People with hard floors and short rugs want the daily dust gone without pushing a vacuum cleaner. Much of it lies under beds, sofas and cupboards. They need a slim robot vacuum cleaner that runs by itself, steers round furniture, stays off the stairs and returns to its dock. They empty it by hand, without tools, and pull hair out of it themselves.

It works indoors among dust, hair and grit. The dock exists already. It has two sprung contacts 64 mm apart, 50 mm in front of its wall, which press up on the robot's underside about 10 mm above the floor. It supplies 19 V at 0.6 A and sends an infrared beacon. The robot also obeys an infrared remote control.

| Need | Target or limit |
|---|---|
| Yearly volume | 100,000 |
| Factory cost | at most 60 euros |
| Height | at most 85 mm |
| Rigid body, seen from above | within a 340 mm circle |
| Mass | at most 2.5 kg |
| Dirt carried | 150 g |
| Highest suction, fan inlet sealed | 4000 Pa |
| Running time, normal suction | 1.7 h at a mean draw of 22 W |
| Driving speed | at least 0.2 m/s |
| Door strips to cross | 8 mm high |
| Noise, normal suction | at most 65 dB(A) |
| Life | 1,500 running hours |
| Safety | IEC 60335-2-2 |

The designer's answer:

Positions are in millimetres from the floor under the robot's centre: x to its right, y forward, z up.

**What the brief loads**

At 2.2 kg the robot weighs 21.6 N. I expect the centre of mass about 27 ahead of the wheel axle, with the caster touching 113 ahead of it. The caster then carries 21.6 × 27/113 = 5 N and each wheel about 8 N. The hardest cases are the 8 mm strip, a bump at full speed and a stair edge.

**Getting under the sofa**

1. *No scanning turret.* The panel's top is at 74.8, so the 85 limit leaves 10 for a turret that needs about 20, and its cost hurts too. Wheel encoders, a touch bumper and infrared sensors navigate instead. The price is a less exact map.

2. *Wheels of 65 set the height.* Above them come the deck at 67.2, the lid at 69.6 and the panel. On a square 8 mm edge a 65 wheel needs a friction of 0.87 (the tangent of its contact angle), a 50 wheel 1.08. I keep the larger wheel.

3. *A round body of 300.* It turns about the middle of its axle, 15 behind its own centre, so it needs only 15 beside a wall to turn on the spot. The bin sits at the rear, the roller ahead of it, the blower front left and the battery front right. A 60 mm blower beside the bin would take a third of the bin's 184 width, and with it about a third of its estimated 330 ml.

**Crossing strips without losing grip**

4. *Each wheel hangs on a swing arm* that pivots 60 ahead of its axle and drops 20°, or 21 mm. Fixed wheels would lose the floor whenever the caster or belly rides up. A spring wound for 0.37 N/mm, stretched from 31 to 53.7, pulls 8.4 N at a lever of 36. That gives 8.4 × 36/60 = 5 N at the tyre, below the 8 N it carries, so the arm rests on its upper stop and the body keeps its height.

5. *Wheel drive.* Gears of 12:48, 12:48 and 12:46 give 61:1, and 4,900 rpm becomes 80 rpm, or 0.27 m/s. Lifting a wheel over the strip takes 8 N × 21 mm = 0.17 N m; the drive gives 0.5 at its peak and 0.12 continuously. The axle runs in two sintered bushes.

6. *Two runners beside the caster,* 4.5 above the floor. A 22 mm caster meets an 8 mm edge almost head-on; the runners' sloping noses first lift it by 3.5, which leaves a step of 4.5.

**Sweeping dirt to the mouth**

7. *Side brushes of 85 radius.* The tyre touches the floor 93 behind the brush's axis, so bristles of 100 would be run over. The hubs turn in shallow recesses of the chassis, 8.4 above the floor, or 8.1 when a shaft drops by its play of 0.3. Tilt in the bush lowers the rim by up to 0.2 more, so they must rise to clear an 8 mm strip. Arms 3 above the floor would come down on a narrow strip once the caster had passed it. The price is that only about the outer 30 of the bristles lies on the floor.

8. *One gear set for four drives.* Wheels and brushes share pinion, first gear and second gear. The brushes finish with 24 teeth, 32:1 in all, at 160 rpm. This serves the cost limit, as do brushed motors. Acetal and nylon wheels alternate, so no plastic runs on its own kind.

9. *A floating roller.* The 38 mm roller reaches 1 into the floor. Its tray pivots 41.5 ahead and lets it sink 1 and rise 4. A rubber belt (12:36) takes the fast first stage for quietness, and a gear pair (12:28) brings 8,400 rpm to 1,200. The rated 0.05 N m is 2.6 N at the bristle tips.

**Keeping 4000 Pa in moving joints**

10. *A brushless blower with ball bearings,* since its speed and the 1,500 hours rule out brushes. Its 50 mm wheel at 28,500 rpm has a tip speed of 75 m/s; 0.6 × 1.2 × 75² gives about 4000 Pa.

11. *One soft joint, then fixed ones.* A silicone bellows with a 0.5 wall joins the floating tray to a fixed throat. The bin's front leans 4°, so its 3 mm gasket closes into a 2.1 gap only as the bin drops home. An upright face would drag the foam all the way down.

12. *A foam-lined muffler* follows the blower. The air then passes the left wheel and leaves at the rear.

**Opening a lid without a handle**

13. Four pairs of magnets hold the lid. Pressed at its front, it tips 4° on its front feet and its back rises 14 for the fingers. A hinge would add parts. The bin then lifts straight out.

**Touching furniture, not falling**

14. *The bumper slides 4 mm.* Its switches sit 51° off the nose. A flank hit yaws the bumper about its far sleeve by 1.3°, which moves the nose only 35 × 0.023 = 0.8 mm, too little for a switch there. Pushed straight, it trips at about 2.3 and meets rubber pads at about 3.1. Whether the pads take the 0.08 J of a full-speed bump is to be tested.

15. *Three cliff sensors.* The front one looks down 34 ahead of the caster's contact. Stopping in that length takes 0.27²/(2 × 0.034) = 1.1 m/s², or 2.4 N at the tyres.

**Power and wiring**

16. Four 18650 cells give 14.4 V × 2.6 Ah = 37.4 Wh. A 5 A fuse and a rocker switch cut every drive. The charging plates are 13 long, so the dock's contacts stay on them when the bumper is pushed in.

17. Nineteen leads plug into the main board's edges, in four connector families. Leads to arms, tray and bumper have slack. Key and lamp sit on the board, so no lead ties down the top shell.

**Making 100,000 a year**

- Housings, ducts and gear cases: injection-moulded, with draft and cored screw bosses. Those beside motors and cells are flame-retardant PC-ABS, for the safety standard.
- Windows: infrared-passing PC; two moulds serve four openings, since front and rear are the same piece turned by 180°.
- Gears: moulded acetal and PA6; pinions hobbed from brass.
- Axles and caster stem: cold-headed steel with rolled knurls.
- Tyres: TPE moulded over PP hubs.
- Roller core and blades: extruded and cut.
- Seals and pads: die-cut, so they are flat.
- Bought: motors, blower, battery, belt, switches, filters, bushes, pins, magnets, screws.

**Assembly**

1. Build wheel arms, brush drives and roller tray aside.
2. Fit charging plates, power switch, caster, cliff sensors, pads and rear receivers to the chassis.
3. Lay in the tray; add the arms with their pins, housings and springs, then the brush drives.
4. Fit exhaust duct, blower and inlet duct.
5. Fit bumper, then main board and leads.
6. Screw on the top shell from below; drop in bin and lid.
7. From below, fit battery, door, roller, guard and side brushes.

**Service**

- Bin and filters lift out by hand.
- The roller guard unsnaps and the caster pulls out, for removing hair.
- Two screws free the battery; one frees each side brush.

**Check against the brief**

- Volume: the processes suit 100,000 a year; mould and line capacity is to be worked out.
- Cost: not costed; the parts list must be priced against 60 euros before release. Shared gears, brushed motors and the missing turret serve it.
- Height: met, 75.8 against 85, at the top of the button's play.
- Body: met, 300 against 340.
- Mass: met on the estimate of 2.2 kg against 2.5; to be weighed.
- Dirt: to be tested. 150 g in about 330 ml needs dirt of 0.45 g/ml; fluff fills the bin sooner, so the buyer must say which dirt is meant.
- Suction: to be tested. The blower is ordered for 4000 Pa; leaks leave less at the roller.
- Running time: to be tested. 37.4/22 = 1.7 h only just suffices with a new pack and leaves no reserve, so the cells need more than 2.6 Ah. Full suction takes about 45 W and gives 0.8 h.
- Speed: met, 0.27 m/s against 0.2.
- Door strips: not yet met, and to be tested. The torque suffices, but the side brushes' hubs must rise, since 8.4 − 0.3 − 0.2 = 7.9, and grip on a square edge is uncertain: if the tyres slip, they need a softer TPE.
- Noise, safety and life among dust, hair and grit: to be tested. The brushed motors are a life risk; their makers must state their hours at these loads. So is the battery: 1,500/1.7 = 880 charges are more than such cells usually last, so a replacement pack must be planned.
- Dock: contacts met; plates 64 apart, 50 behind the nose, 9.7 above the floor. Homing on the beacon and obeying the remote control are to be tested; the boards in the model still lack their infrared receivers.
- Stairs: to be tested. The 34 ahead of the caster must also hold the travel before braking starts, 2.7 per 10 ms; that delay is to be worked out.

Weak spots still open: the bellows takes an estimated 1.7 N to let the roller sink 1 mm, and the tray's weight gives only about 1.2 N there, so the roller may not follow a dip all the way; the bellows needs a softer fold. No sensor looks down behind the wheels, so the robot may back up only over floor that it has just crossed; this rule must be built into the controller and tried at a stair. The drives' current limits add up to 2.4 + 2 + 1.3 + 0.6 = 6.3 A, above the fuse, so the controller stops the blower when another drive stalls, which leaves 2 + 1.3 + 0.6 = 3.9 A.

design.py (build123d, millimetres) builds the pieces and their assembly, and ends with product, the parts list, where each made piece names the folder of its shop programs. Its other words: bodies: what moves as one, the first standing still; joins: how the copies of a body hold; joints: a tree, each at 0 in the pose drawn; stops: copies that meet at the end of a range; couples: gears, screws, belts and cables; followers: pushed along until they touch; rolls: how it runs on the floor; springs: their two ends; cables: drawn only; order: each copy with the way it comes from, and how far; show: about six seconds of the product at work; along: threaded on before the wire is fixed; bends: pressed aside as the other moves; limbs: a latch, tab or flap that bends as part of its piece; yearly: how many are made in a year; spec: the ratings, loads, sizes and flows of such a product; drives: what moves each axis; tools: tool points with their payload. Part 1 of 4:

FILE: design.py
"""Slim robot vacuum cleaner. It drives toward +y; the charging dock is an appliance of its own."""

import functools
import math

from build123d import *


SIDES = (1, -1)  # right, left
CUT, KEEP = Mode.SUBTRACT, Mode.INTERSECT


def polar(radius, angle, centre=(0, 0)):
    return centre[0] + radius * math.cos(math.radians(angle)), centre[1] + radius * math.sin(math.radians(angle))


def heading(a, b):
    return math.degrees(math.atan2(b[1] - a[1], b[0] - a[0]))


def both(*points):
    """All the points on the right, then their twins on the left."""
    return [(side * x, y) for side in SIDES for x, y in points]


# Mouldings and their screws
WALL, THIN, DRAFT, STEEP, CORED = 2, 1.6, 1, 0.7, 0.55  # drafts: usual, of deep walls, of core pins
PILOT, CLEAR, BOSS = 2.3, 3.2, 6  # tapping screw 2.9
SMALL_PILOT, SMALL_CLEAR, SMALL_BOSS = 1.75, 2.4, 4.8  # tapping screw 2.2
PIN, PIVOT_PIN, PIN_SEAT = 2, 3, 2.4  # steel pins, and the depth of a gear pin's boss
RUNNING, LOOSE = 0.15, 0.25  # play of gears and arms; of hinges and caster

# Body
RADIUS, FLOOR, FLOOR_TOP, FLAT_R = 150, 10, 13, 118
RIM_Z, BELLY_Z, SPLIT_Z, SHOULDER_Z, RING_Z = 21, 26.5, 32, 67.5, 71.7
WALL_R, WALL_TOP_R, SIDE_WALL, RING_R = 148.3, 147.7, 2.8, 135.5
BEAD = [(147.5, RIM_Z), (RADIUS - 0.3, 23, 3), (RADIUS, BELLY_Z), (RADIUS - 0.2, 30.6, 2), (148.6, SPLIT_Z), (147.6, SPLIT_Z), (147.4, 24.5)]
SEAM = 4.5  # gap between bumper and shell
NOSE_R, STRIP_R = 140, 143  # front edge of the chassis and inner edge of the bumper
DECK_R, DECK_Z, DECK_TOP = 131, 67.2, 69.2
WINDOW_Z, WINDOW_H, WINDOW_FROM_SEAM, WINDOW_FROM_MIDDLE = 49.5, 24, 28, 29
WINDOW_T, WINDOW_PLAY, REBATE, LEDGE, SCOOP_FLANGE = 1.2, 0.2, 1.4, 2, 3.5
SCOOP_L, SCOOP_H, SCOOP_Z, SCOOP_DEPTH = 44, 10, 49, 5
PORT_L, PORT_H = 24, 12  # window of the dock receiver
SKID, SKID_Z = polar(138.5, -56), 12.5
EYE_AT, EYE_L, EYE_H, EYE_DEPTH = (SKID[0] + 3.8, 16.3), 7.5, 3, 0.9  # the oval recess in a skid's face, as x and z

# Lid, panel and button
LID_R, LID_Z, LID_TOP = 131, 69.6, 72.5
PANEL_L, PANEL_W, PANEL_Y, PANEL_Z, PANEL_TOP, BEZEL, BEVEL = 206, 84, -4, 72, 74.8, 2.6, 6
GROOVES, GROOVE_PITCH, GROOVE_FIRST, GROOVE_ANGLE, GROOVE_W, GROOVE_DEPTH, FIELD_R = 11, 8.2, -3, 18, 2.6, 0.8, 121
BUTTON, BUTTON_L, BUTTON_W, LAMP, LAMP_D = (0, 53), 24, 13, (0, 75), 6
BUTTON_TRAVEL, BUTTON_SPARE, KEY_Z, LIGHT_TUBE_Z = 0.4, 0.35, 66.7, 60.5  # the button rides on its key, with room to spare each way
MAGNETS, MAGNET_SEAT, LID_FOOT, LID_FOOT_Z = both((104, -70), (92, 70)), 6.1, 9, 67.7  # the lid stands on four feet with a magnet in each
LID_SOCKET = LID_FOOT + 0.9  # all four feet drop in, however lid and shell have shrunk
MAGNET_T, MAGNET_SUNK = 1, 0.3  # the feet bear, the brittle magnets never strike each other, and a finger parts them
LID_TIP, TIP_Y = 4, MAGNETS[1][1] + LID_FOOT / 2  # pressed at the front, the lid tips on its front feet, and its back rises 14 for the fingers
DECK_DIP = DECK_TOP - polar(LID_Z - LID_FOOT_Z, 90 - LID_TIP, polar(LID_R - TIP_Y, -LID_TIP, (TIP_Y, LID_FOOT_Z)))[1]
LID_LIFT, BIN_LIFT = 170, 84

# Chassis
SHELL_TOWERS, TOWER_Z = both((46.5, 105), (89.5, 57.7), (125, -60), SKID), 55
BOARD_Z, BOARD_T, SMALL_BOARD_T = 55.6, 1.6, 1.2
BOARD_TOWERS, BOARD_RESTS = [*both((19, 85.5)), (3, 70.2), (45, 70.2)], [(9, 42), (42, 42), (58, 40)]
BAY, BAY_Z = (-2.3, 69.3, 26.2, 65.8), 52
NICHE_X, NICHE_Z, NICHE_RIB, LINK, LINK_AT = -10.8, 23.4, 1.4, (6.4, 24.8, 9.7), (-7.25, 42.4)  # the pack's connector lies beside it, behind a rib
DOOR_SCREWS, DOOR_SEAT = [(20, 71.5), (50, 20.5)], 14.2
POWER_SWITCH, POWER_SWITCH_Z = (24, 12.5), 15.2
PLATES, PLATE_W, PLATE_L, PLATE_T, PLATE_EDGE, PLATE_CORNER, TAB_W = both((32, 100)), 18, 15, 0.3, 6.5, 2, 5
CLIFFS = [(0, 132.2, 180), (117, 59, 0), (-117, 59, 180)]  # x, y, turn: one ahead of the caster, one ahead and outboard of each tyre
CLIFF_L, CLIFF_W, CLIFF_Z, CLIFF_DEPTH, CLIFF_SCREW, CLIFF_BARRIER, LENS_T = 17, 9, 25, 8, (-12.4, 0), 1.1, 1
RECEIVER_ANGLE, RECEIVER_R, RECEIVER_Z = -45, 138.5, 44

# Spur gears
PINION, SHIFT, BACKLASH = 12, 0.3, 0.08  # teeth of every pinion; its profile shift; thinning of each tooth in modules
FIRST, SECOND, FINAL, BRUSH_FINAL, ROLLER_FINAL = (48, 0.5), (48, 0.6), (46, 0.7), (24, 0.7), (28, 0.7)  # teeth, module
BOX_DEPTH, GEAR_Z, GEAR_L, PINION_Z, PINION_L = 12.4, 1.9, 10.2, 2.3, 4.6  # measured from the back of a gear case
PINION_BORE, PINION_LEAD, KNURL = 2, 0.2, 0.02  # a motor's knurled shaft stands so much over its size
FIRST_STEP, SECOND_STEP, FINAL_FACE = 4.6, 5.6, 4.9  # where wheel and pinion meet; where a last wheel ends
AXLE_BUSH, OUTPUT_BUSH, HEAD_SEAT = (4, 7, 4), (6, 9, 6), 2  # bore, outside, length; depth of a screw's head
BUSH_SEAT, BRUSH_SEAT = AXLE_BUSH[2] - THIN, OUTPUT_BUSH[2] - THIN


def centres(wheel):
    return (wheel[0] + PINION) * wheel[1] / 2


def case_radius(wheel):
    return round(wheel[1] * (wheel[0] / 2 + 1 - SHIFT) + 0.7 + THIN, 1)


# Wheel module, as (y, z) on the right side
TRACK, WHEEL_D, WHEEL_W, HUB_D, TREADS = 208, 65, 17, 54, 20
CASE_X = TRACK / 2 + WHEEL_W / 2 + 1
AXLE, PIVOT, DROP = (-15, WHEEL_D / 2), (45, 26), 20
WHEEL_SECOND = polar(centres(FINAL), -8, AXLE)
WHEEL_FIRST = polar(centres(SECOND), 39, WHEEL_SECOND)
WHEEL_MOTOR = polar(centres(FIRST), 3, WHEEL_FIRST)
MOTOR_D, MOTOR_HOLES, MOTOR_PAD = 24.4, 17, 2  # motor sizes 370 and 310; the case's thickness under their screws
CASE_SCREWS = [(-36, AXLE[1]), (28, 24.5), (1, 49.3)]
SPRING_PEG, PEG_D, SPRING_X, SPRING_BAR, BAR_D, SPRING_SLOT = (37.4, 62), 3.6, 120.5, -13, 3, 7.4
SPRING_ENDS = (SPRING_PEG[0] + PEG_D / 2, SPRING_BAR - BAR_D / 2)  # the hooks bear on the far sides of peg and bar
PEG_DOWN = polar(math.dist(PIVOT, SPRING_PEG), heading(PIVOT, SPRING_PEG) + DROP, PIVOT)  # with the wheel hanging
WELL = (93, 128.5, -49.5, 50.3)  # the room of wheel and arm
MOTOR_BAY = (75.2, 16.8, 55.4)  # its inner end, its back and its ceiling
CURB_Z, HOUSING_Z, ARM_TOP, LEAD_WINDOW = 22.5, 65.5, 54, (83.5, 44.5)
HOUSING_SCREWS = [(78.5, 57), (100, -56.2), (112, -56.2)]
PIN_HEAD_X = 131  # the arm's pin slips in from outboard, and a tab of the housing keeps it there
WIRE_GUIDE = (88.1, -44)

# Long-stroke microswitches: they trip after 0.8 mm of their 2.1 mm stroke, and a stop leaves them some to spare
SWITCH_T, SWITCH_POSTS, SWITCH_POST, SWITCH_TRAVEL, SWITCH_SPARE = 5.3, [(-4.15, -3.6), (4.15, -3.6)], 2.6, 2.1, 0.25
LIFT_SWITCH, LIFT_SWITCH_Z = (103.5, PEG_DOWN[0] - PEG_D / 2 - SWITCH_SPARE), 60.2

# Side brushes
BRUSH, TUFT_ROOT, TUFT_Z, TUFT_TIP = (102, 78), 5.5, 12.3, 14
HUB_R, HUB_T, HUB_Z, HUB_ROOM = 12, 3.1, 8.4, 0.6  # the hub's underside passes over a strip of 8, though its shaft can drop by 0.3
TUFT_SLOPE = 20  # the hub aims the bristles at the floor, which bends them flat
BRUSH_R = 85  # bristles of the full 100 would be run over by the tyres
BRUSH_POSE, TUFT_W, TUFT_T = -46, 4.2, 1.6
BRUSH_BOX_Z, BRUSH_FOOT_Z, BRUSH_LINE, HEX = 20.5, 17, 163, 5
BRUSH_SECOND = polar(centres(BRUSH_FINAL), BRUSH_LINE, BRUSH)
BRUSH_FIRST = polar(centres(SECOND), BRUSH_LINE, BRUSH_SECOND)
BRUSH_MOTOR = polar(centres(FIRST), BRUSH_LINE, BRUSH_FIRST)
BRUSH_SCREWS = [polar(7.6, BRUSH_LINE, BRUSH_MOTOR), polar(13, BRUSH_LINE + 92, BRUSH)]

# Roller module, as (y, z)
ROLLER, ROLLER_D, CORE_D, CORE_X, CORE_SQUARE = (-24, 18), 38, 20, (-61.5, 62.5), 8.4  # the bristles reach 1 into the floor
ROLLER_POSE = 45
HOOD_X, HOOD_R, HOOD_T, HOOD_Z, HOOD_MOUTH, HOOD_BACK = 70, 19.5, 1.8, 7.5, 40, -44.2
HOOD_PORT, HOOD_COLLAR, GUARD_BACK, GUARD_FRONT = (-39, 39, 23, 39.5), -47.5, -48.3, 0.6  # x and z; y of the collar's end and of the guard's edges
TRAY_PIVOT, TRAY_REST, SINK, FLOAT = (17.5, 34), (-47.5, 16.6), 1.4, 5.7  # the floor carries the tray: the roller can sink 1 and rise 4
STUD_D, STUD_L, TRAY_SCREWS, CRADLE_Z = 4, 5.6, both((61.6, 19.3)), 36.3  # the tray's studs lie in cradles, each under a screw's head
SMALL_PULLEY, LARGE_PULLEY, BELT_PITCH, BELT_CENTRES, BELT_W, BELT_Z, DRIVE_DEPTH = 12, 36, 2, 22.7, 4, 8.4, 14.2
PULLEY = polar(centres(ROLLER_FINAL), 62, ROLLER)
ROLLER_MOTOR, ROLLER_MOTOR_HOLES = polar(BELT_CENTRES, 38, PULLEY), 16
DRIVE_SCREWS, BELT_SETTING = [(-33.5, 35), (-4, 23.5), (-14, 50)], 0.8  # the motor shifts so far in its slots
CATCH_X, CATCH_Z, CATCH_W, CATCH_WINDOW, CAP_D = 56, 16.5, 8, 1.3, 24

# Air path
BIN_X, BIN_R, BIN_FRONT, BIN_BACK, BIN_TOP, BIN_LID_Z, BIN_WALL = 92, 128, -56.3, -121, 66, 67.5, 2.5
BIN_CORNER, BIN_LIP, LID_SEAL_T = 24, 1.1, 2  # the exhaust runs round the left front corner; a narrow lip presses the seal by a quarter
BIN_GATE, GATE_WELL, GATE_WELL_DEPTH = (0, (BIN_FRONT + BIN_BACK) / 2), 8, 0.7  # a well in the chassis clears the stub of the bin's sprue
LEAN = 4  # of the bin's front, which wedges its seals as it goes in
INLET, OUTLET = (-39, 39, 29, 42.5), (-39, 17, 54.6, 61.5)  # x and z
BIN_HINGE, BIN_HINGE_X, BIN_LUG, BIN_LID_OPEN, LATCH_X, LATCH_Z = (-125.2, BIN_TOP), 16, 4, 272, 62, 50
FILTER, FILTER_Z, FILTER_FLOOR = (-50, 50, -104.5, -62), 43.2, 44.6
FILTER_SEAL_T, FILTER_SEAL_GAP = 3, 2
GASKET_T, GASKET_GAP, GASKET_LAP, DUCT_Z, DUCT_TOP = 3, 2.1, 4.5, 53, 65.2
THROAT_X, THROAT_Y, THROAT_T, THROAT_COLLAR, GUIDE_Z = 52, -54.1, 2.2, -51.7, 44  # the fixed throat stands in two grooved posts
BELLOWS_T, BELLOWS_FOLD, FLAP_T, FLAP_OPEN = 0.5, (-50, 50, 17.5, 48), 0.5, 60
BLOWER, BLOWER_Z, BLOWER_TOP, BLOWER_CAN, BLOWER_SEAL_T = (-41, 50), 15.5, 49.6, 40, 5
DUCT_SCREWS = [(-71.5, 66), (3, 6.7), (-15, 74)]
NOZZLE, NOZZLE_Y = (BLOWER[0] + 12.5, BLOWER[0] + 28.5, 34, 46), BLOWER[1] - 33  # the blower's outlet, as x and z
MUFFLER, MUFFLER_Z, SADDLE_Z, EXHAUST_Z, EXHAUST_TOP = (-58, -8, -5.5, 14.4), 32.4, 38.8, 27.4, 51.2  # the exhaust climbs over the tray's arm
EXHAUST_RUN, EXHAUST_END, BAFFLE_Y = (-90.4, -74), (-110, -95.3), -82  # x of its run beside the left wheel, and where it passes the baffle
EXHAUST_SCREW, EXHAUST_FOOT, EXHAUST_SEAL_T = (-50, 8), 24.2, 4

# Caster and bumper
CASTER, TRAIL, CASTER_D, CASTER_W, SOCKET_D, SOCKET_Z, STEM_D, STEM_TOP = (0, 104), 6, 22, 14, 42, 29, 4, 39
RING_RAMP = (0.3, 0.8)  # width and depth of the cones that close the grip ring: about 10 N pull the caster out or push it in
RUNNER_X, RUNNER_Z = 21.8, 4.5  # two runners lift the caster onto a threshold
BUMP, ARM_X, ARM_POST_Y, ARM_END, SPRING_RIB, TONGUE_END = 4, 35, 119, 112.5, 98.5, 95
ARM_Z, ARM_T, ARM_W, SLEEVE_D, SLEEVE_H, SPIGOT_D, SPIGOT_H = RIM_Z, 2.6, 13, 7.6, 5, 5.2, 3.2
# A bump switch faces outward on each shoulder, where the bumper comes in as far when it yaws about the far sleeve as when it slides back
BUMP_ANGLE, BUMP_SWITCH_Z, PADDLE_W, PADDLE_TOP = 39, 36.9, 12, 42.5
BUMP_SWITCH = polar(STRIP_R - BUMP * math.sin(math.radians(BUMP_ANGLE)) - SWITCH_SPARE, BUMP_ANGLE)
BUFFER_ANGLE, BUFFER_R, BUFFER_Z, BUFFER = 66, 135.1, 25.5, (8, 12, 5)  # rubber pads take the blow once a switch has tripped
FIN, FIN_TOP = (137.3, -5.5), 30  # a fin at each end of the bumper slides between chassis and shell
SENSOR_BOARD_Z, BUMPER_SCREW_R, SENSOR_PAIRS = 44, 140.3, (59, 69, 110, 120)
BOARD_WELLS, END_WELLS = both(polar(BUMPER_SCREW_R, 52), polar(BUMPER_SCREW_R, 78)), both(polar(BUMPER_SCREW_R, 6))

# Main board. A socket is (series, ways, x, y of its mouth, direction that it faces).
BOARD_OUTLINE = [(-8, 28), (72, 28), (72, 76), (40, 76), (40, 108), (-40, 108), (-40, 80), (-8, 80)]
SOCKETS = {
    "blower": ("XH", 4, -0.8, 28, -90), "roller": ("PH", 2, 10, 28, -90), "battery": ("VH", 3, 20.3, 28, -90), "power switch": ("VH", 2, 31.6, 28, -90),
    "right receiver": ("GH", 3, 62, 28, -90), "right lift": ("GH", 2, 72, 39.5, 0), "right wheel": ("PH", 5, 72, 51, 0), "right cliff": ("GH", 4, 72, 63, 0),
    "right brush": ("PH", 2, 62.5, 76, 90), "right bump": ("GH", 2, 53.6, 76, 90),
    "nose cliff": ("GH", 4, 26, 108, 90), "charge": ("PH", 2, 15, 108, 90), "bumper": ("GH", 9, 0, 108, 90), "left bump": ("GH", 2, -14, 108, 90),
    "left cliff": ("GH", 4, -23.5, 108, 90), "left brush": ("PH", 2, -34, 108, 90),
    "left wheel": ("PH", 5, -40, 93.4, 180), "left lift": ("GH", 2, -35.4, 80, -90), "left receiver": ("GH", 3, -27.4, 80, -90),
}
CLIFF_SOCKET, RECEIVER_SOCKET, SENSOR_SOCKET = ("GH", 4, 2, 0, 180), ("GH", 3, 15, 0, 0), ("GH", 9, -15.5, 135, -90)


# ---- Sketches and features that many pieces share


def outline(*corners):
    """A polygon; a third number rounds that corner."""
    with BuildSketch() as sketch:
        Polygon(*[corner[:2] for corner in corners], align=None)
        for x, y, radius in [corner for corner in corners if len(corner) > 2 and corner[2]]:
            fillet(sketch.vertices().sort_by_distance((x, y, 0))[0], radius)
    return sketch.sketch


def rect(x0, x1, y0, y1, radius=0):
    (x0, x1), (y0, y1) = sorted((x0, x1)), sorted((y0, y1))
    return outline((x0, y0, radius), (x1, y0, radius), (x1, y1, radius), (x0, y1, radius))


def around(at, width, length, radius=0):
    return rect(at[0] - width / 2, at[0] + width / 2, at[1] - length / 2, at[1] + length / 2, radius)


def grown(box, by):
    return box[0] - by, box[1] + by, box[2] - by, box[3] + by


def disc(at, diameter):
    with BuildSketch() as sketch:
        with Locations(at):
            Circle(diameter / 2)
    return sketch.sketch


def pill(at, length, width, angle=0):
    with BuildSketch() as sketch:
        with Locations(at):
            SlotOverall(length, width, rotation=angle)
    return sketch.sketch


def hexagon(across_flats):
    with BuildSketch() as sketch:
        RegularPolygon(across_flats / 2, 6, major_radius=False)
    return sketch.sketch


def band(*circles):
    """The outline of a band drawn tight round circles (centre, radius), given anticlockwise."""
    pairs = list(zip(circles, circles[1:] + circles[:1]))
    normals = [heading(a, b) - math.degrees(math.acos((r - s) / math.dist(a, b))) for (a, r), (b, s) in pairs]
    with BuildSketch() as sketch:
        with BuildLine():
            for ((a, r), (b, s)), before, after in zip(pairs, normals[-1:] + normals, normals):
                ThreePointArc(polar(r, before, a), polar(r, before + (after - before) % 360 / 2, a), polar(r, after, a))
                Line(polar(r, after, a), polar(s, after, b))
        make_face()
    return sketch.sketch


def teeth(count, module, shift):
    """An involute spur gear, pressure angle 20, with a tooth on +x."""
    pressure, pitch = math.radians(20), module * count / 2
    base, root, tip = pitch * math.cos(pressure), pitch - module * (1.25 - shift), pitch + module * (1 + shift)
    involute = lambda r: math.tan(angle := math.acos(min(base / r, 1))) - angle
    half = lambda r: math.degrees((math.pi / 2 + 2 * shift * math.tan(pressure) - BACKLASH) / count + involute(pitch) - involute(r))
    foot, step, edges = max(root, base), 360 / count, []
    for middle in (k * step for k in range(count)):
        for side in SIDES:
            edges.append(Edge.make_three_point_arc(*[polar(r, middle + side * half(r)) for r in (foot, (foot + tip) / 2, tip)]))
            if root < base:
                edges.append(Edge.make_line(*[polar(r, middle + side * half(foot)) for r in (root, foot)]))
        edges.append(Edge.make_line(polar(tip, middle - half(tip)), polar(tip, middle + half(tip))))
        edges.append(Edge.make_line(polar(root, middle + half(foot)), polar(root, middle + step - half(foot))))
    with BuildSketch() as sketch:
        make_face(edges)
    return sketch.sketch


def prism(sketch, z0, z1, draft=0, mode=Mode.ADD):
    """Extrudes a sketch from z0 up or down to z1; it narrows by the draft as it goes."""
    solid = extrude(sketch, abs(z1 - z0), dir=(0, 0, 1), taper=draft, mode=Mode.PRIVATE)
    add(Pos(0, 0, z0) * (solid if z1 > z0 else solid.mirror(Plane.XY)), mode=mode)


def along_x(sketch, x0, x1, mode=Mode.ADD):
    """Extrudes a sketch in (y, z)."""
    add(extrude(Plane.YZ.offset(x0) * sketch, x1 - x0, dir=(1, 0, 0), mode=Mode.PRIVATE), mode=mode)


def along_y(sketch, y0, y1, mode=Mode.ADD):
    """Extrudes a sketch in (x, z)."""
    add(extrude(Plane.XZ.offset(-y0) * sketch, y1 - y0, dir=(0, 1, 0), mode=Mode.PRIVATE), mode=mode)


def spin(*corners, mode=Mode.ADD):
    """Revolves an outline in (r, z) about z."""
    add(revolve(Plane.XZ * outline(*corners), Axis.Z, mode=Mode.PRIVATE), mode=mode)


def posts(points, diameter, z0, z1, draft=DRAFT, mode=Mode.ADD):
    """Round posts from z0 to z1, of that diameter at z1."""
    root = diameter / 2 + abs(z1 - z0) * math.tan(math.radians(draft))
    with Locations(*points):
        spin((0, z0), (root, z0), (diameter / 2, z1), (0, z1), mode=mode)


def holes(points, diameter, z0, z1, lead=0, draft=0):
    """Holes from z0 to z1, of that diameter halfway, with a lead-in chamfer at z0."""
    wide, narrow = (diameter / 2 + side * abs(z1 - z0) / 2 * math.tan(math.radians(draft)) for side in SIDES)
    mouth = [(wide + lead, z0), (wide, z0 + math.copysign(lead, z1 - z0))] if lead else [(wide, z0)]
    with Locations(*points):
        spin((0, z0), *mouth, (narrow, z1), (0, z1), mode=CUT)


def mirrored(part, plane):
    with BuildPart() as twin:
        add(part)
        mirror(about=plane, mode=Mode.REPLACE)
    return twin.part


CENTRE = [(0, 0)]


# ---- Shell, bumper and lid


def side_wall(inset, z):
    """A point of the leaning side wall, so far under its outer face."""
    return WALL_R + (WALL_TOP_R - WALL_R) * (z - SPLIT_Z) / (SHOULDER_Z - SPLIT_Z) - inset, z


LIP_Z = SPLIT_Z - 2.5
RING_OUTSIDE = [(side_wall(SIDE_WALL, LIP_Z)[0], LIP_Z), (147.35, LIP_Z), (147.4, SPLIT_Z), (WALL_R, SPLIT_Z), (WALL_TOP_R, SHOULDER_Z, 3.5), (RING_R + 0.1, RING_Z + 0.4, 1.4)]
RING_INSIDE = [(RING_R + 1.9, DECK_Z), (RING_R + 2, 69.3), (*side_wall(SIDE_WALL, 66), 1.5), side_wall(SIDE_WALL, 20)]


def drum(inset):
    """All that lies within the side wall's face, less the inset."""
    with BuildPart() as part:
        spin((0, SPLIT_Z), side_wall(inset, SPLIT_Z), side_wall(inset, 65), (0, 65))
    return part.part


def beyond_seam(way, radius=0):
    """What is taken from a whole ring to leave its rear (way 1) or its front (way -1), outside that radius."""
    with BuildPart() as part:
        prism(rect(-200, 200, -way * (SEAM / 2 + 0.3), way * 200), 75, 15, 0.6)
        if radius:
            holes(CENTRE, 2 * radius, 0, 80)
    return part.part


def window_field(inset):
    """The right rear window's outline, drawn through the wall."""
    low, high = WINDOW_Z - WINDOW_H / 2 + inset, WINDOW_Z + WINDOW_H / 2 - inset
    with BuildPart() as part:
        along_x(rect(-170, -WINDOW_FROM_SEAM - inset, low, high, 8 - inset), 0, 160)
        along_y(rect(WINDOW_FROM_MIDDLE + inset, 170, low, high, 2.5 - inset), -160, 0, KEEP)
    return part.part


@functools.cache
def window_seats():
    """Both rear openings, each with its rebate."""
    with BuildPart() as opening:
        add(window_field(LEDGE))
        add(drum(SIDE_WALL + 0.5), mode=CUT)
    with BuildPart() as part:
        add(window_field(0))
        add(drum(REBATE), mode=CUT)
        add(opening.part)
        mirror(about=Plane.YZ)
    return part.part


def make_window_right():
    with BuildPart() as part:
        add(window_field(WINDOW_PLAY))
        add(drum(REBATE - WINDOW_T), mode=KEEP)
        add(drum(REBATE), mode=CUT)
    return part.part


def make_window_left():
    return mirrored(make_window_right(), Plane.YZ)


def port_field(inset):
    with BuildPart() as part:
        along_y(pill((0, SCOOP_Z), PORT_L - 2 * inset, PORT_H - 2 * inset), STRIP_R, RADIUS)
    return part.part


def make_port_window():
    with BuildPart() as part:
        add(port_field(WINDOW_PLAY))
        add(drum(REBATE - WINDOW_T), mode=KEEP)
        add(drum(REBATE), mode=CUT)
    return part.part


SCOOP_FLOOR = SCOOP_DEPTH - WALL_R + 0.3


def make_vent_scoop():
    at = (0, SCOOP_Z)
    with BuildPart() as flange:
        along_y(pill(at, SCOOP_L + 2 * SCOOP_FLANGE, SCOOP_H + 2 * SCOOP_FLANGE), -RADIUS, SCOOP_FLOOR + THIN)
        add(drum(SIDE_WALL), mode=KEEP)
        add(drum(SIDE_WALL + 1.4), mode=CUT)
    with BuildPart() as hollow:
        along_y(pill(at, SCOOP_L, SCOOP_H), -RADIUS, SCOOP_FLOOR)
        fillet(hollow.faces().sort_by(Axis.Y)[-1].edges(), 3.2)
    with BuildPart() as part:
        along_y(pill(at, SCOOP_L + 2.4, SCOOP_H + 2.4), -RADIUS, SCOOP_FLOOR + THIN)
        add(drum(0), mode=KEEP)
        add(flange.part)
        add(hollow.part, mode=CUT)
        along_y(pill(at, SCOOP_L - 8, 5), -RADIUS, -130, CUT)  # exhaust slot
    return part.part


def bin_plan(grow=0):
    with BuildSketch() as sketch:
        add(rect(*grown((-BIN_X, BIN_X, BIN_BACK, BIN_FRONT), grow)))
        Circle(BIN_R + grow, mode=KEEP)
        corner, *others = sketch.vertices().sort_by_distance((-BIN_X, BIN_FRONT, 0))
        fillet(others, 6 + grow)
        fillet(sketch.vertices().sort_by_distance(corner)[0], BIN_CORNER + grow)
    return sketch.sketch


def front_frame():
    with BuildSketch() as arc:
        Circle(DECK_R - 0.2)
        Circle(DECK_R - 2.4, mode=CUT)
        add(outline((0, 0), polar(300, 33), polar(300, 147)), mode=KEEP)
    with BuildPart() as part:
        prism(arc.sketch, DECK_Z, 51, STEEP)
    return part.part


def shell_room():
    with BuildPart() as part:
        spin((0, 20), (0, DECK_Z), *RING_INSIDE)
    return part.part


def deck_dip(z):
    """What a face of the deck at that height loses where it slopes away under the lid's front"""
    with BuildPart() as part:
        along_x(outline((TIP_Y, z), (2 * LID_R - TIP_Y, z - 2 * DECK_DIP), (2 * LID_R - TIP_Y, PANEL_TOP), (TIP_Y, PANEL_TOP)), -RADIUS, RADIUS)
    return part.part


def make_top_shell():
    with BuildPart() as room:
        add(shell_room())
        add(deck_dip(DECK_Z), mode=CUT)
        posts(SHELL_TOWERS, BOSS, RING_Z, TOWER_Z, mode=CUT)
        for side in SIDES:  # ribs over the bumper's fins
            prism(rect(side * (FIN[0] - 4.3), side * RADIUS, FIN[1] - 1.1, FIN[1] + 1.1), RING_Z, FIN_TOP + 0.3, 0.5, CUT)
    with BuildPart() as part:
        spin((0, LIP_Z), *RING_OUTSIDE, (RING_R - 0.1, DECK_TOP), (0, DECK_TOP))
        add(room.part, mode=CUT)
        add(beyond_seam(1, DECK_R), mode=CUT)
        add(window_seats(), mode=CUT)
        along_y(pill((0, SCOOP_Z), SCOOP_L + 2.7, SCOOP_H + 2.7), -RADIUS, -138, CUT)
        holes(SHELL_TOWERS, PILOT, TOWER_Z, TOWER_Z + 10, 0.4, CORED)
        add(front_frame())
        # Opening for the bin with its gasket, latches and hinge
        prism(bin_plan(0.6), DECK_Z - 1, DECK_TOP + 0.5, mode=CUT)
        prism(rect(-LATCH_X - 9, LATCH_X + 9, -70, LATCH_TAB[0] + 0.8, 2), DECK_Z - 1, 75, mode=CUT)
        prism(rect(-22, 22, BIN_HINGE[0] - 3.3, -110, 2), DECK_Z - 1, 75, mode=CUT)
        # Sockets for the lid's feet with their magnets, and the tube that leads the lamp's light
        posts(MAGNETS, LID_FOOT + 3.6, DECK_Z, LID_FOOT_Z - MAGNET_SUNK - MAGNET_T - 1.2)
        holes(MAGNETS, LID_SOCKET, DECK_TOP, LID_FOOT_Z, 0.6)
        holes(MAGNETS, MAGNET_SEAT, LID_FOOT_Z, LID_FOOT_Z - MAGNET_SUNK - MAGNET_T, 0.3)
        posts([LAMP], 7.4, DECK_Z, LIGHT_TUBE_Z)
        holes([LAMP], 5, LIGHT_TUBE_Z, DECK_TOP)
        holes([BUTTON], 8, DECK_Z, DECK_TOP)
        add(deck_dip(DECK_TOP), mode=CUT)
    return part.part


def mullions():
    """Carry the light barriers through the wall, up to the windows"""
    with BuildPart() as part:
        for angle in SENSOR_PAIRS:
            prism(around(polar(WALL_R - SIDE_WALL, angle), 1.8, 8), SPLIT_Z, SHOULDER_Z)
        add(drum(REBATE), mode=KEEP)
        add(drum(SIDE_WALL + 1), mode=CUT)
    return part.part


def make_bumper():
    board_top = SENSOR_BOARD_Z + SMALL_BOARD_T
    with BuildPart() as room:
        add(shell_room())
        posts(BOARD_WELLS + END_WELLS, SMALL_BOSS, RING_Z, board_top, STEEP, CUT)
        with Locations(*[Rot(0, 0, angle) for angle in SENSOR_PAIRS]):  # light barriers between emitters and receivers
            prism(rect(138.5, RADIUS, -0.85, 0.85), RING_Z, board_top + 0.1, 0.5, CUT)
    with BuildPart() as port:
        add(port_field(0))
        add(drum(REBATE), mode=CUT)
        add(port_field(LEDGE))
    with BuildPart() as part:
        spin((RING_R, LIP_Z), *RING_OUTSIDE, (RING_R, DECK_Z))
        add([Rot(0, 0, 180) * window_seats(), port.part], mode=CUT)
        add(mullions())
        add(room.part, mode=CUT)
        add(beyond_seam(-1), mode=CUT)
        holes(BOARD_WELLS + END_WELLS, SMALL_PILOT, board_top, 64, 0.3, CORED)
    return part.part


STRIP_WELLS = [(BOARD_WELLS, SENSOR_BOARD_Z), (END_WELLS, SENSOR_BOARD_Z + SMALL_BOARD_T)]


def strip_pockets():
    with BuildPart() as part:
        for points, top in STRIP_WELLS:
            posts(points, 4.8, ARM_Z - 1, top - THIN, STEEP)
    return part.part


def make_bumper_strip():
    top, half = ARM_Z + ARM_T, ARM_W / 2
    with BuildPart() as rib:  # ties the front wells, the paddles and the arms to the bead
        spin((STRIP_R, top), (STRIP_R + WALL, top), (STRIP_R + WALL - 0.1, LIP_Z - 0.5), (STRIP_R + 0.1, LIP_Z - 0.5))
        prism(outline((0, 0), polar(300, BUMP_ANGLE), polar(300, 180 - BUMP_ANGLE)), ARM_Z, SPLIT_Z, DRAFT, KEEP)
    with BuildSketch() as relief:  # lets the flanks swing in past the wheel housings and cliff sensors
        Circle(STRIP_R + 2.6)
        add(outline((0, 0), polar(300, 12), polar(300, 33)), mode=KEEP)
        mirror(about=Plane.YZ)
    with BuildPart() as part:
        spin((STRIP_R, ARM_Z), *BEAD, (146.4, top), (STRIP_R, top))
        add(beyond_seam(-1), mode=CUT)
        prism(relief.sketch, ARM_Z, top, mode=CUT)
        add(rib.part)
        # Slotted arms, each with a tongue that carries a spring; fins; paddles that press the switches
        for side in SIDES:
            prism(outline((side * (ARM_X - half), ARM_END, 1), (side * (ARM_X + half), ARM_END, 1), (side * (ARM_X + half), 138.5), (side * (ARM_X - half), 141.5)), ARM_Z, top)
            prism(rect(side * ARM_X - 1.2, side * ARM_X + 1.2, TONGUE_END, ARM_END + 1, 0.5), ARM_Z, top)
            prism(pill((side * ARM_X, ARM_POST_Y + BUMP / 2), BUMP + SLEEVE_D + 0.1, SLEEVE_D + 0.3, 90), ARM_Z, top, mode=CUT)
            prism(rect(side * (FIN[0] - 1.3), side * (FIN[0] + 1.3), FIN[1] - 5.5, END_WELLS[0][1], 0.8), ARM_Z, FIN_TOP, 0.5)
            with Locations(Rot(0, 0, 90 + side * (BUMP_ANGLE - 90))):
                prism(rect(STRIP_R - 0.2, STRIP_R + 2.2, -PADDLE_W / 2, PADDLE_W / 2), ARM_Z, PADDLE_TOP, 0.5)
        for points, height in STRIP_WELLS:
            posts(points, 7.6, ARM_Z, height, STEEP)
            holes(points, SMALL_CLEAR, height, ARM_Z)
        add(strip_pockets(), mode=CUT)
    return part.part


def make_bumper_sleeve():  # a cap over the chassis' spigot, so that its screw takes no side load
    bore, outside, roof = SPIGOT_D / 2 + 0.05, SLEEVE_D / 2, SPIGOT_H + 0.2
    with BuildPart() as part:
        spin((bore + 0.04, 0), (outside - 0.2, 0), (outside, 0.2), (outside, ARM_T + 0.3), (6, ARM_T + 0.3), (6, SLEEVE_H), (CLEAR / 2, SLEEVE_H), (CLEAR / 2, roof), (bore, roof))
    return part.part


def make_bumper_buffer():
    with BuildPart() as part:
        prism(around((0, 0), *BUFFER[:2], 1), 0, BUFFER[2])
    return part.part


def panel_plan(grow=0):
    return pill((0, PANEL_Y), PANEL_L + 2 * grow, PANEL_W + 2 * grow, 90)


def button_plan(grow=0):
    return pill(BUTTON, BUTTON_L + 2 * grow, BUTTON_W + 2 * grow, 90)


FLANGE_Z = PANEL_Z - 1  # underside of the button's flange


def make_lid():
    with BuildSketch() as field:
        with Locations(Rot(0, 0, GROOVE_ANGLE)):
            with Locations(*[(FIELD_R / 2 + 10, GROOVE_FIRST + k * GROOVE_PITCH) for k in range(GROOVES)]):
                Rectangle(FIELD_R, GROOVE_W)
        Circle(FIELD_R, mode=KEEP)
        add(pill((0, 0), PANEL_L + 8, PANEL_W + 14, 90), mode=CUT)
    with BuildSketch() as border:  # a fine line between the grooves and the panel
        add(pill((0, 0), PANEL_L + 5.6, PANEL_W + 11.6, 90))
        add(pill((0, 0), PANEL_L + 3.6, PANEL_W + 9.6, 90), mode=CUT)
        with Locations(Rot(0, 0, GROOVE_ANGLE)):
            add(rect(10, FIELD_R, GROOVE_FIRST - GROOVE_W / 2, GROOVE_FIRST + (GROOVES - 1) * GROOVE_PITCH + GROOVE_W / 2), mode=KEEP)
    with BuildPart() as part:
        spin((0, LID_Z), (LID_R, LID_Z), (LID_R, LID_TOP, 1.3), (0, LID_TOP))
        prism(panel_plan(0.9), PANEL_Z, LID_TOP, mode=CUT)
        with PolarLocations(0, 2):
            prism(field.sketch, LID_TOP - GROOVE_DEPTH, LID_TOP, mode=CUT)
            prism(border.sketch, LID_TOP - GROOVE_DEPTH / 2, LID_TOP, mode=CUT)
        # Pocket of the button, and feet with magnet seats
        prism(button_plan(3), LID_Z, DECK_TOP + 0.2)
        prism(button_plan(1.7), FLANGE_Z - BUTTON_TRAVEL - BUTTON_SPARE, LID_TOP, mode=CUT)
        holes([BUTTON], 3.7, LID_TOP, DECK_TOP)
        holes([LAMP], 4.1, LID_TOP, DECK_TOP)
        posts(MAGNETS, LID_FOOT, LID_Z, LID_FOOT_Z)
        holes(MAGNETS, MAGNET_SEAT, LID_FOOT_Z, LID_FOOT_Z + MAGNET_SUNK + MAGNET_T, 0.3)
    return part.part


def make_panel():
    with BuildPart() as part:
        # A round bezel, and inside it a face that rises by a broad bevel
        prism(panel_plan(), PANEL_Z, PANEL_TOP - 0.3, DRAFT)
        prism(panel_plan(-BEZEL), PANEL_TOP, PANEL_TOP - 1.4, DRAFT, CUT)
        fillet(part.faces().sort_by(Axis.Z)[-1].edges(), 1)
        prism(panel_plan(-BEZEL - 0.6), PANEL_TOP - 1.4, PANEL_TOP, math.degrees(math.atan2(BEVEL, 1.4)))
        prism(button_plan(0.25), PANEL_Z, PANEL_TOP, mode=CUT)
        prism(button_plan(1.7), PANEL_Z, PANEL_Z + BUTTON_SPARE, mode=CUT)
        holes([LAMP], LAMP_D + 0.2, PANEL_Z, PANEL_TOP)
    return part.part


def make_button():
    with BuildPart() as part:
        prism(button_plan(), PANEL_Z, PANEL_TOP + 0.6, DRAFT)
        fillet(part.faces().sort_by(Axis.Z)[-1].edges(), 0.8)
        prism(button_plan(1.4), FLANGE_Z, PANEL_Z)  # flange, hollow and stem
        prism(button_plan(-1.6), FLANGE_Z, PANEL_TOP - 1.2, DRAFT, CUT)
        posts([BUTTON], 3.2, PANEL_TOP - 1, KEY_Z)
    return part.part


def make_lamp_lens():
    with BuildPart() as part:
        spin((0, DECK_TOP + 0.4), (1.7, DECK_TOP + 0.4), (2, DECK_TOP + 0.7), (2, PANEL_Z), (LAMP_D / 2, PANEL_Z), (LAMP_D / 2, PANEL_TOP + 0.2, 0.5), (0, PANEL_TOP + 0.2))
    return part.part




def dish(r, up=0):
    """A point of the chassis' underside, or so far above it."""
    return r, FLOOR + up + max(r - FLAT_R, 0) * (RIM_Z - FLOOR) / (BEAD[0][0] - FLAT_R)


def under_dish():
    with BuildPart() as part:
        spin((FLAT_R, FLOOR), dish(147.4, 0.8), (147.4, 0), (FLAT_R, 0))
    return part.part


def well_plan(grow=0):
    """The right wheel housing's room: wheel and arm, with the motor's bay inboard."""
    x0, x1, y0, y1 = grown(WELL, grow)
    bay_x, bay_y, r = MOTOR_BAY[0] - grow, MOTOR_BAY[1] - grow, 1.5 + grow
    return outline((x0, y0, r), (x1, y0, r), (x1, y1, r), (bay_x, y1, r), (bay_x, bay_y, r), (x0, bay_y, 3 - grow))


def door_plan(grow=0):
    with BuildSketch() as sketch:
        add(rect(*grown((NICHE_X, *BAY[1:]), grow), 2))
        for x, y in DOOR_SCREWS:
            add(pill((x, y + math.copysign(4, 46 - y)), 18 + 2 * grow, 10 + 2 * grow, 90))
    return sketch.sketch


def skid(inset):
    with BuildPart() as part:
        for z, length, width in ((SKID_Z + inset, 20, 13), (22, 34, 15)):
            with BuildSketch(Plane.XY.offset(z)):
                with Locations(Location(SKID, heading((0, 0), SKID) + 90)):
                    RectangleRounded(length - 2 * inset, width - 2 * inset, 4 - inset)
        loft()
    return part.part


def skid_eye():
    """The oval recess in the right skid's face."""
    with BuildPart() as part:
        along_y(pill(EYE_AT, EYE_L, EYE_H), -RADIUS, SKID[1])
        add(skid(EYE_DEPTH), mode=CUT)
    return part.part.solids().sort_by(Axis.Y)[0]


RECEIVER_POSTS = both(polar(RECEIVER_R, RECEIVER_ANGLE))
PILLARS = [(BOARD_TOWERS, BOARD_Z), (DUCT_SCREWS, DUCT_Z), (RECEIVER_POSTS, RECEIVER_Z), (TRAY_SCREWS, CRADLE_Z)]  # hollow, screwed from above
WELLS = [(SHELL_TOWERS, TOWER_Z), (both(*BRUSH_SCREWS), BRUSH_FOOT_Z), ([EXHAUST_SCREW], EXHAUST_FOOT)]  # screwed from below
CLIFF_PLACES = [Location((x, y), angle) for x, y, angle in CLIFFS]


@functools.cache
def chassis_pockets():
    """Everything that is hollowed from below"""
    with BuildPart() as part:
        prism(rect(*BAY, 2), FLOOR - 1, BAY_Z, STEEP)
        prism(rect(NICHE_X, BAY[0] - NICHE_RIB, *BAY[2:], 2), FLOOR - 1, NICHE_Z, STEEP)
        prism(rect(NICHE_X + 3, BAY[0] + 6, BAY[3] - 10, BAY[3] - 0.8), FLOOR - 1, NICHE_Z, STEEP)
        prism(door_plan(), FLOOR - 1, DOOR_SEAT)
        prism(around(POWER_SWITCH, 23, 17, 1.5), FLOOR - 1, POWER_SWITCH_Z, DRAFT)
        posts([CASTER], SOCKET_D - 1.6, FLOOR - 1, SOCKET_Z)
        for points, top in WELLS:
            posts(points, 6.2, FLOOR - 1, top - WALL, STEEP)
        for points, top in PILLARS:
            posts(points, 4, FLOOR - 1, top - 9.5, STEEP)
    return part.part


def switch_seats(at, root, face):
    """Two bosses that take a microswitch's posts."""
    points = [(at[0] + x, at[1] + y) for x, y in SWITCH_POSTS]
    posts(points, SWITCH_POST + 2.6, root, face)
    holes(points, SWITCH_POST + 0.1, face, root, 0.3, CORED)


def brush_room(radius, over):
    """What lies under a cone so far over the right side brush's hub."""
    crown = tuft_line(5, HUB_T / 2 + over)
    with BuildPart() as part:
        with Locations(BRUSH):
            spin((0, FLOOR), (radius + 0.1, FLOOR), tuft_line(radius, HUB_T / 2 + over), crown, (0, crown[1]))
    return part.part


def chassis_side():
    """What stands alike on both sides of the floor, drawn on the right"""
    with BuildPart() as part:
        prism(well_plan(WALL + 0.2), FLOOR, CURB_Z, DRAFT)
        for x, y in HOUSING_SCREWS:
            prism(pill((x, y - math.copysign(1, y)), BOSS + 2.4, BOSS + 0.4, 90), FLOOR, CURB_Z, DRAFT)
        prism(well_plan(), CURB_Z, FLOOR, DRAFT, CUT)
        for x in (WELL[0] - 1.8, PIN_HEAD_X - 3.2):  # lugs of the swing arm's pin
            prism(rect(x, x + 3.2, PIVOT[0] - 4.5, PIVOT[0] + 6, 0.5), FLOOR, PIVOT[1] + 4, 0.5)
        along_x(disc(PIVOT, PIVOT_PIN + RUNNING), 90, 133, CUT)
        # The tray's cradle, tied to its screw's pillar
        prism(rect(HOOD_X - 2.7, HOOD_X, TRAY_PIVOT[0] - 4.6, TRAY_PIVOT[0] + 4.6, 0.5), FLOOR, CRADLE_Z, 0.5)
        prism(rect(TRAY_SCREWS[0][0] + 2.6, HOOD_X - 1, TRAY_SCREWS[0][1] - 1.6, TRAY_SCREWS[0][1] + 0.6), FLOOR, TRAY_PIVOT[1] - 3, 0.5)
        # The grooved post of the throat
        prism(rect(THROAT_X - 3, THROAT_X + 2.2, THROAT_Y - 2.6, THROAT_Y + 2.6), FLOOR, GUIDE_Z, 0.5)
        prism(around((0, THROAT_Y), 2 * THROAT_X + 0.4, THROAT_T + 0.2), DUCT_Z - 0.2, FLOOR, 0.5, CUT)
        # The bumper arm's ribbed boss with its spigot, and the rib behind its spring
        posts([(ARM_X, ARM_POST_Y)], 9, FLOOR, ARM_Z - 0.1)
        posts([(ARM_X, ARM_POST_Y)], SPIGOT_D, ARM_Z - 0.1, ARM_Z - 0.1 + SPIGOT_H, 0.5)
        prism(rect(ARM_X - 1, ARM_X + 1, ARM_POST_Y - 10, ARM_POST_Y), FLOOR, ARM_Z - 2, DRAFT)
        prism(rect(ARM_X - 4.6, ARM_X + 4.6, SPRING_RIB - WALL, SPRING_RIB + 0.2), FLOOR, ARM_Z + 4.6, DRAFT)
        prism(rect(ARM_X - 2, ARM_X + 2, SPRING_RIB - 4, SPRING_RIB + 2), ARM_Z + 4.7, ARM_Z - 0.2, DRAFT, CUT)
        with Locations(Rot(0, 0, BUFFER_ANGLE)):  # the buffer's wall, braced against the shell's tower
            prism(rect(BUFFER_R - 2.4, BUFFER_R, -BUFFER[1] / 2 - 1, BUFFER[1] / 2 + 1), FLOOR, BUFFER_Z + 5, 0.5)
            prism(rect(math.hypot(*SHELL_TOWERS[0]), BUFFER_R - 1, -1.1, 1.1), FLOOR, BUFFER_Z + 4, 0.5)
        prism(rect(SHELL_TOWERS[1][0] - 3.4, SHELL_TOWERS[1][0] + 3.4, WELL[3] + 1, SHELL_TOWERS[1][1]), FLOOR, CURB_Z - 0.5, DRAFT)  # ties a tower to the wheel well
        add(brush_room(15, HUB_ROOM + THIN))  # the floor rises over the side brush's hub
        add(under_dish(), mode=CUT)
    return part.part


def gusset(reach, foot, top):
    with BuildPart() as part:
        prism(around((0, 0), 2 * reach - 1, 1.9), foot, top + 1, DRAFT)
        along_y(outline((-reach, foot), (reach, foot), (reach, foot + 1.5), (5, top), (-5, top), (-reach, foot + 1.5)), -2, 2, KEEP)
    return part.part


def chassis_middle():
    """Battery bay, switch pad, caster socket and blower seat"""
    bore, (flare, cone) = (STEM_D + LOOSE) / 2, RING_RAMP
    with BuildPart() as part:
        prism(rect(*grown(BAY, WALL), 4), FLOOR, BAY_Z + THIN, STEEP)
        prism(rect(NICHE_X - WALL, BAY[0] + 8, BAY[2] - WALL, BAY[3] + WALL, 4), FLOOR, NICHE_Z + THIN, STEEP)
        prism(around((TRAY_SCREWS[0][0], BAY[2] - 2.2), 2.2, 3.4), FLOOR, CRADLE_Z - 1, 0.5)
        posts(DOOR_SCREWS, 13.6, FLOOR, DOOR_SEAT + THIN)
        posts(DOOR_SCREWS, BOSS, DOOR_SEAT, DOOR_SEAT + 9)
        posts(BOARD_RESTS, 3, BAY_Z, BOARD_Z)
        prism(around(POWER_SWITCH, 26.2, 20.2, 3), FLOOR, POWER_SWITCH_Z + THIN, DRAFT)
        posts([CASTER], SOCKET_D + 2.6, FLOOR, SOCKET_Z + WALL)
        posts([CASTER], 8, SOCKET_Z, STEM_TOP)
        for tower in BOARD_TOWERS[:2]:  # tied to the socket
            prism(pill(polar(SOCKET_D / 2 + 2, heading(CASTER, tower), CASTER), 6, 3.4, heading(CASTER, tower) + 90), FLOOR, SOCKET_Z + WALL - 0.5, 0.5)
        with Locations(CASTER):  # four gussets
            with PolarLocations(0, 2, angular_range=180):
                add(gusset(SOCKET_D / 2 + 1, SOCKET_Z + WALL, STEM_TOP - 1))
        posts([BLOWER], BLOWER_CAN + 8.4, FLOOR, FLOOR + 7)
        posts([BLOWER], BLOWER_CAN + 5.2, FLOOR + 7, FLOOR_TOP, mode=CUT)
        prism(around(POWER_SWITCH, 18.94, 12.7), POWER_SWITCH_Z, POWER_SWITCH_Z + THIN, mode=CUT)
        prism(rect(NICHE_X + 0.2, BAY[0] - NICHE_RIB - 0.2, BAY[2] - 4, BAY[2] + 3), NICHE_Z + 3, FLOOR_TOP + 0.6, DRAFT, CUT)  # way of the battery lead
        with Locations(CASTER):
            spin((0, SOCKET_Z), (bore + flare, SOCKET_Z), (bore, SOCKET_Z + cone), (bore, STEM_TOP - cone), (bore + flare, STEM_TOP), (0, STEM_TOP), mode=CUT)
        holes(DOOR_SCREWS, PILOT, DOOR_SEAT + 9, DOOR_SEAT, 0, CORED)
        add(under_dish(), mode=CUT)
    return part.part


RIM_RIB = -68


def chassis_posts():
    """Screw posts, the cliff sensors' tubes, the wall round the bin, and two baffles that lead the exhaust to the vents"""
    top = DECK_Z - 0.3
    with BuildPart() as part:
        prism(bin_plan(2.9), FLOOR, top, 0.6)
        prism(rect(-110, 110, BIN_FRONT - 8, 0), DECK_Z, FLOOR - 1, DRAFT, CUT)
        prism(rect(-110, 0, BAFFLE_Y - 0.4, 0), DECK_Z, FLOOR - 1, DRAFT, CUT)
        prism(rect(-117.9, 4 - BIN_X, BAFFLE_Y - 1.4, BAFFLE_Y + 1.4), FLOOR, top, 0.5)
        prism(rect(EXHAUST_END[0] - 0.5, EXHAUST_END[1] + 0.5, BAFFLE_Y - 3, BAFFLE_Y + 3), DECK_Z, EXHAUST_Z - 0.2, DRAFT, CUT)
        with Locations(Rot(0, 0, RIM_RIB)):
            prism(rect(BIN_R - 2, 144.4, -1.4, 1.4), FLOOR, top, 0.5)
        prism(bin_plan(0.6), top, FLOOR, 0.6, CUT)
        prism(rect(-25, 25, -140, -110), DECK_Z, BIN_HINGE[1] - 5, DRAFT, CUT)
        for side in SIDES:  # ribs that hold the bin against its gasket
            prism(rect(side * 30, side * 33.6, BIN_BACK - 2.2, BIN_BACK + 0.9), FLOOR, BIN_TOP - 6, DRAFT)
        with Locations(*CLIFF_PLACES):
            prism(around((0, 0), CLIFF_L + 3.4, CLIFF_W + 3.4, 2.6), FLOOR, CLIFF_Z, DRAFT)
            prism(pill((CLIFF_SCREW[0] + 1.8, 0), SMALL_BOSS + 4, SMALL_BOSS + 0.4), FLOOR, CLIFF_Z, DRAFT)
        for points, height in WELLS:
            posts(points, 9.2, FLOOR, height, STEEP)
            holes(points, CLEAR, height, height - WALL - 1)
        for points, height in PILLARS:
            posts(points, 7, FLOOR, height, STEEP)
            holes(points, PILOT, height, height - 10, 0.4, CORED)
        add(under_dish(), mode=CUT)
    return part.part

def chassis_openings():
    """What passes through the floor"""
    top = FLOOR_TOP
    with BuildPart() as part:
        prism(rect(WELL[0] + 1.5, WELL[1] - 0.9, WELL[2] + 0.3, WELL[3] - 0.3, 1.5), FLOOR, CURB_Z)
        prism(rect(WELL[0] + 0.3, WELL[1], WELL[2], PIVOT[0] - 5, 1.5), CURB_Z, FLOOR, DRAFT)
        posts([BRUSH], 12.6, FLOOR, BRUSH_BOX_Z, 0)
        add(brush_room(15.5, HUB_ROOM))  # recess of the side brush's hub
        for points, height in ((HOUSING_SCREWS, CURB_Z), ([(ARM_X, ARM_POST_Y)], ARM_Z - 0.1 + SPIGOT_H)):
            posts(points, PILOT - 0.1, height, height - 8.2, CORED)
            posts(points, PILOT, height, height - 0.4, 45)
        along_x(band((TRAY_PIVOT, STUD_D / 2 + 0.15), ((TRAY_PIVOT[0], CRADLE_Z + 1), STUD_D / 2 + 0.25)), HOOD_X - STUD_L - 0.2, HOOD_X + 1)
        with Locations(*[(PLATES[0][0], PLATES[0][1] + end * (PLATE_L / 2 - 0.2)) for end in SIDES]):
            prism(around((0, 0), TAB_W + 0.4, 1.2), FLOOR, top + 0.5)
        with PolarLocations(136, 6, start_angle=-87, angular_range=15):
            prism(around((0, 0), 8, 3, 1.2), FLOOR, RIM_Z + 1)  # exhaust slots
        add(skid_eye())
        mirror(about=Plane.YZ)
        with Locations(*CLIFF_PLACES):
            prism(around((0, 0), CLIFF_L, CLIFF_W, 1), CLIFF_Z, FLOOR, DRAFT)
            posts([CLIFF_SCREW], SMALL_PILOT - 0.05, CLIFF_Z, CLIFF_Z - 5.8, CORED)
        back = THROAT_Y + 2.7
        prism(outline((-77, back, 1), (74, back, 1), (74, -40.5), (87.5, -40.5, 2), (87.5, 1.5, 2), (-81, 1.5, 2), (-81, -40.5, 2), (-77, -40.5)), FLOOR, top)  # roller tray
    return part.part


def floor_ribs():
    with BuildPart() as part:
        with Locations(Rot(0, 0, RIM_RIB)):  # from the bin's wall to the rim
            prism(rect(BIN_R + 1.5, 147, -0.8, 0.8), FLOOR, LIP_Z - 0.5, DRAFT)
        for y in (-40, -23):  # from the wheel well to the rim
            prism(rect(WELL[1] + 1, math.sqrt(147**2 - y**2), y - 0.8, y + 0.8), FLOOR, CURB_Z - 0.5, DRAFT)
        prism(rect(WELL[1] + 1, FIN[0] + 4, FIN[1] - 1.1, FIN[1] + 1.1), FLOOR, ARM_Z - 0.2, DRAFT)  # under the bumper's fin
        mirror(about=Plane.YZ)
        add(under_dish(), mode=CUT)
    return part.part


def caster_runner():
    nose, knee, heel = CASTER[1] + 23, CASTER[1] + 4, CASTER[1] - TRAIL - 2
    with BuildPart() as part:
        along_x(outline((heel - 7, FLOOR + 1), (heel, RUNNER_Z, 4), (knee, RUNNER_Z, 6), dish(nose, 1.5), dish(FLAT_R, 1.5)), RUNNER_X - 2, RUNNER_X + 2)
        prism(rect(RUNNER_X - 1.1, RUNNER_X + 1.1, heel - 12, nose + 2), RIM_Z, 0, 0.6, KEEP)
    return part.part


def make_chassis():
    top, side = FLOOR_TOP, chassis_side()
    with BuildPart() as foot:
        add(skid(0))
        spin((0, top), (FLAT_R, top), dish(RADIUS, 1), (RADIUS, 30), (0, 30), mode=CUT)
    with BuildPart() as part:
        spin((0, FLOOR), (FLAT_R, FLOOR), *BEAD, dish(146.4, 2.1), (FLAT_R - 0.3, top), (0, top))
        add(beyond_seam(1, NOSE_R), mode=CUT)
        # Skid and tabs under the rear rim
        add(foot.part)
        add(skid(1.8), mode=CUT)
        for angle, length in ((-90, 30), (-69, 8), (-111, 8)):
            with Locations(Location(polar(141.5, angle), angle + 90)):
                prism(around((0, 0), length, 2, 0.8), 20, 17.4, 5)
        posts([SKID], 10.1, SKID_Z, CURB_Z, STEEP)
        add([floor_ribs(), caster_runner(), caster_runner().mirror(Plane.YZ)])
        add([side, side.mirror(Plane.YZ), chassis_middle(), chassis_posts()])
        add([chassis_pockets(), chassis_openings()], mode=CUT)
        holes([BIN_GATE], GATE_WELL, top, top - GATE_WELL_DEPTH, draft=45)
    return part.part


# ---- Gears. Each is built along z from the back of its case.


def web(part_z0, part_z1, inner, outer):
    """Thins a wheel between hub and rim, from one face."""
    spin((inner, part_z0), (outer, part_z0), (outer - 0.2, part_z1), (inner + 0.2, part_z1), mode=CUT)


def pin_seats(points, floor):
    """Blind bosses behind a case's floor, for the knurled ends of the pins that its gears turn on."""
    posts(points, 4.2, 0, -PIN_SEAT - 1)
    holes(points, PIN, floor, -PIN_SEAT, 0.2)


def bush_seat(at, bush, mouth, floor):
    """A seat that grips its bush near the floor, and widens toward the mouth."""
    holes([at], bush[1] - 0.05, mouth, floor, 0.3)
    posts([at], bush[1] - 0.05, mouth, floor + math.copysign(2.8, mouth - floor), DRAFT, CUT)


def make_pinion():
    with BuildPart() as part:
        prism(teeth(PINION, FIRST[1], SHIFT), 0, PINION_L)
        holes(CENTRE, PINION_BORE, 0, PINION_L, PINION_LEAD)
    return part.part


def make_first_gear():
    with BuildPart() as part:
        prism(teeth(*FIRST, -SHIFT), 1.1, FIRST_STEP)
        web(1.1, 2.8, 2.8, 9.6)
        posts(CENTRE, 5, 2.8, 0, 0)
        prism(teeth(PINION, SECOND[1], SHIFT), FIRST_STEP, GEAR_L)
        holes(CENTRE, PIN + RUNNING, 0, GEAR_L, 0.3)
    return part.part


def make_second_gear():
    with BuildPart() as part:
        prism(teeth(PINION, FINAL[1], SHIFT), 0, SECOND_STEP)
        prism(teeth(*SECOND, -SHIFT), SECOND_STEP, 9.4)
        web(9.4, 7.4, 2.8, 11.6)
        posts(CENTRE, 5, 7.4, GEAR_L, 0)
        holes(CENTRE, PIN + RUNNING, 0, GEAR_L, 0.3)
    return part.part


WHEEL_SEAT, GEAR_SEAT, KNURL_BITE = 3.6, 4.1, 0.09  # the axle's knurls, at their mean diameters


def make_final_gear():
    with BuildPart() as part:
        prism(teeth(*FINAL, -SHIFT), 0.3, FINAL_FACE)
        web(FINAL_FACE, 3.5, 4, 13.2)
        web(0.3, 1.7, 4, 13.2)
        posts(CENTRE, 7.8, 0, 6.3, 0)
        holes(CENTRE, GEAR_SEAT - KNURL_BITE, 0, 6.3, 0.3)
    return part.part


def output_shaft(shoulder, end):
    """A journal of 6 under a gear, ending in the hexagon that drives a brush."""
    posts(CENTRE, 7.6, 0.3, 0, 0)
    posts(CENTRE, 5.86, 0, shoulder, 0.2)
    prism(hexagon(HEX), shoulder, end, 0.5)


BRUSH_SHOULDER = -7.5


def make_brush_gear():
    with BuildPart() as part:
        prism(teeth(*BRUSH_FINAL, -SHIFT), 0.3, FINAL_FACE)
        web(FINAL_FACE, 2.3, 3.2, 5.6)
        output_shaft(BRUSH_SHOULDER, -11.1)
        posts(CENTRE, 2.4, FINAL_FACE, -3.8, mode=CUT)
        holes(CENTRE, SMALL_PILOT, -11.1, -5.2, 0.3, CORED)
    return part.part


def make_roller_gear():
    with BuildPart() as part:
        prism(teeth(*ROLLER_FINAL, -SHIFT), 0.3, 4.7)
        web(4.7, 2.3, 3.2, 6.8)
        output_shaft(-7.3, -13.4)
        posts(CENTRE, 2, 4.7, -11.6, mode=CUT)
    return part.part


# ---- Wheel module. Case and cover are drawn as (y, z), with their own z pointing outboard.


def motor_holes(at, toward, spacing=MOTOR_HOLES):
    return [polar(spacing / 2, heading(at, toward) + side * 90, at) for side in SIDES]


def arm_plan(inset=0):
    circles = [(CASE_SCREWS[0], 5.6), (AXLE, case_radius(FINAL)), (WHEEL_SECOND, case_radius(SECOND)), (PIVOT, 4), (WHEEL_MOTOR, 13.4), (WHEEL_FIRST, case_radius(FIRST)), (CASE_SCREWS[2], 5.6)]
    return band(*[(at, radius - inset) for at, radius in [*circles, (AXLE, case_radius(FINAL))]])


def spring_fin():
    return band(((SPRING_PEG[0] - 8, 52), 2), ((SPRING_PEG[0] + 3, 50), 2), (SPRING_PEG, PEG_D / 2 + 1.4))


COVER_BUSH = 8.5
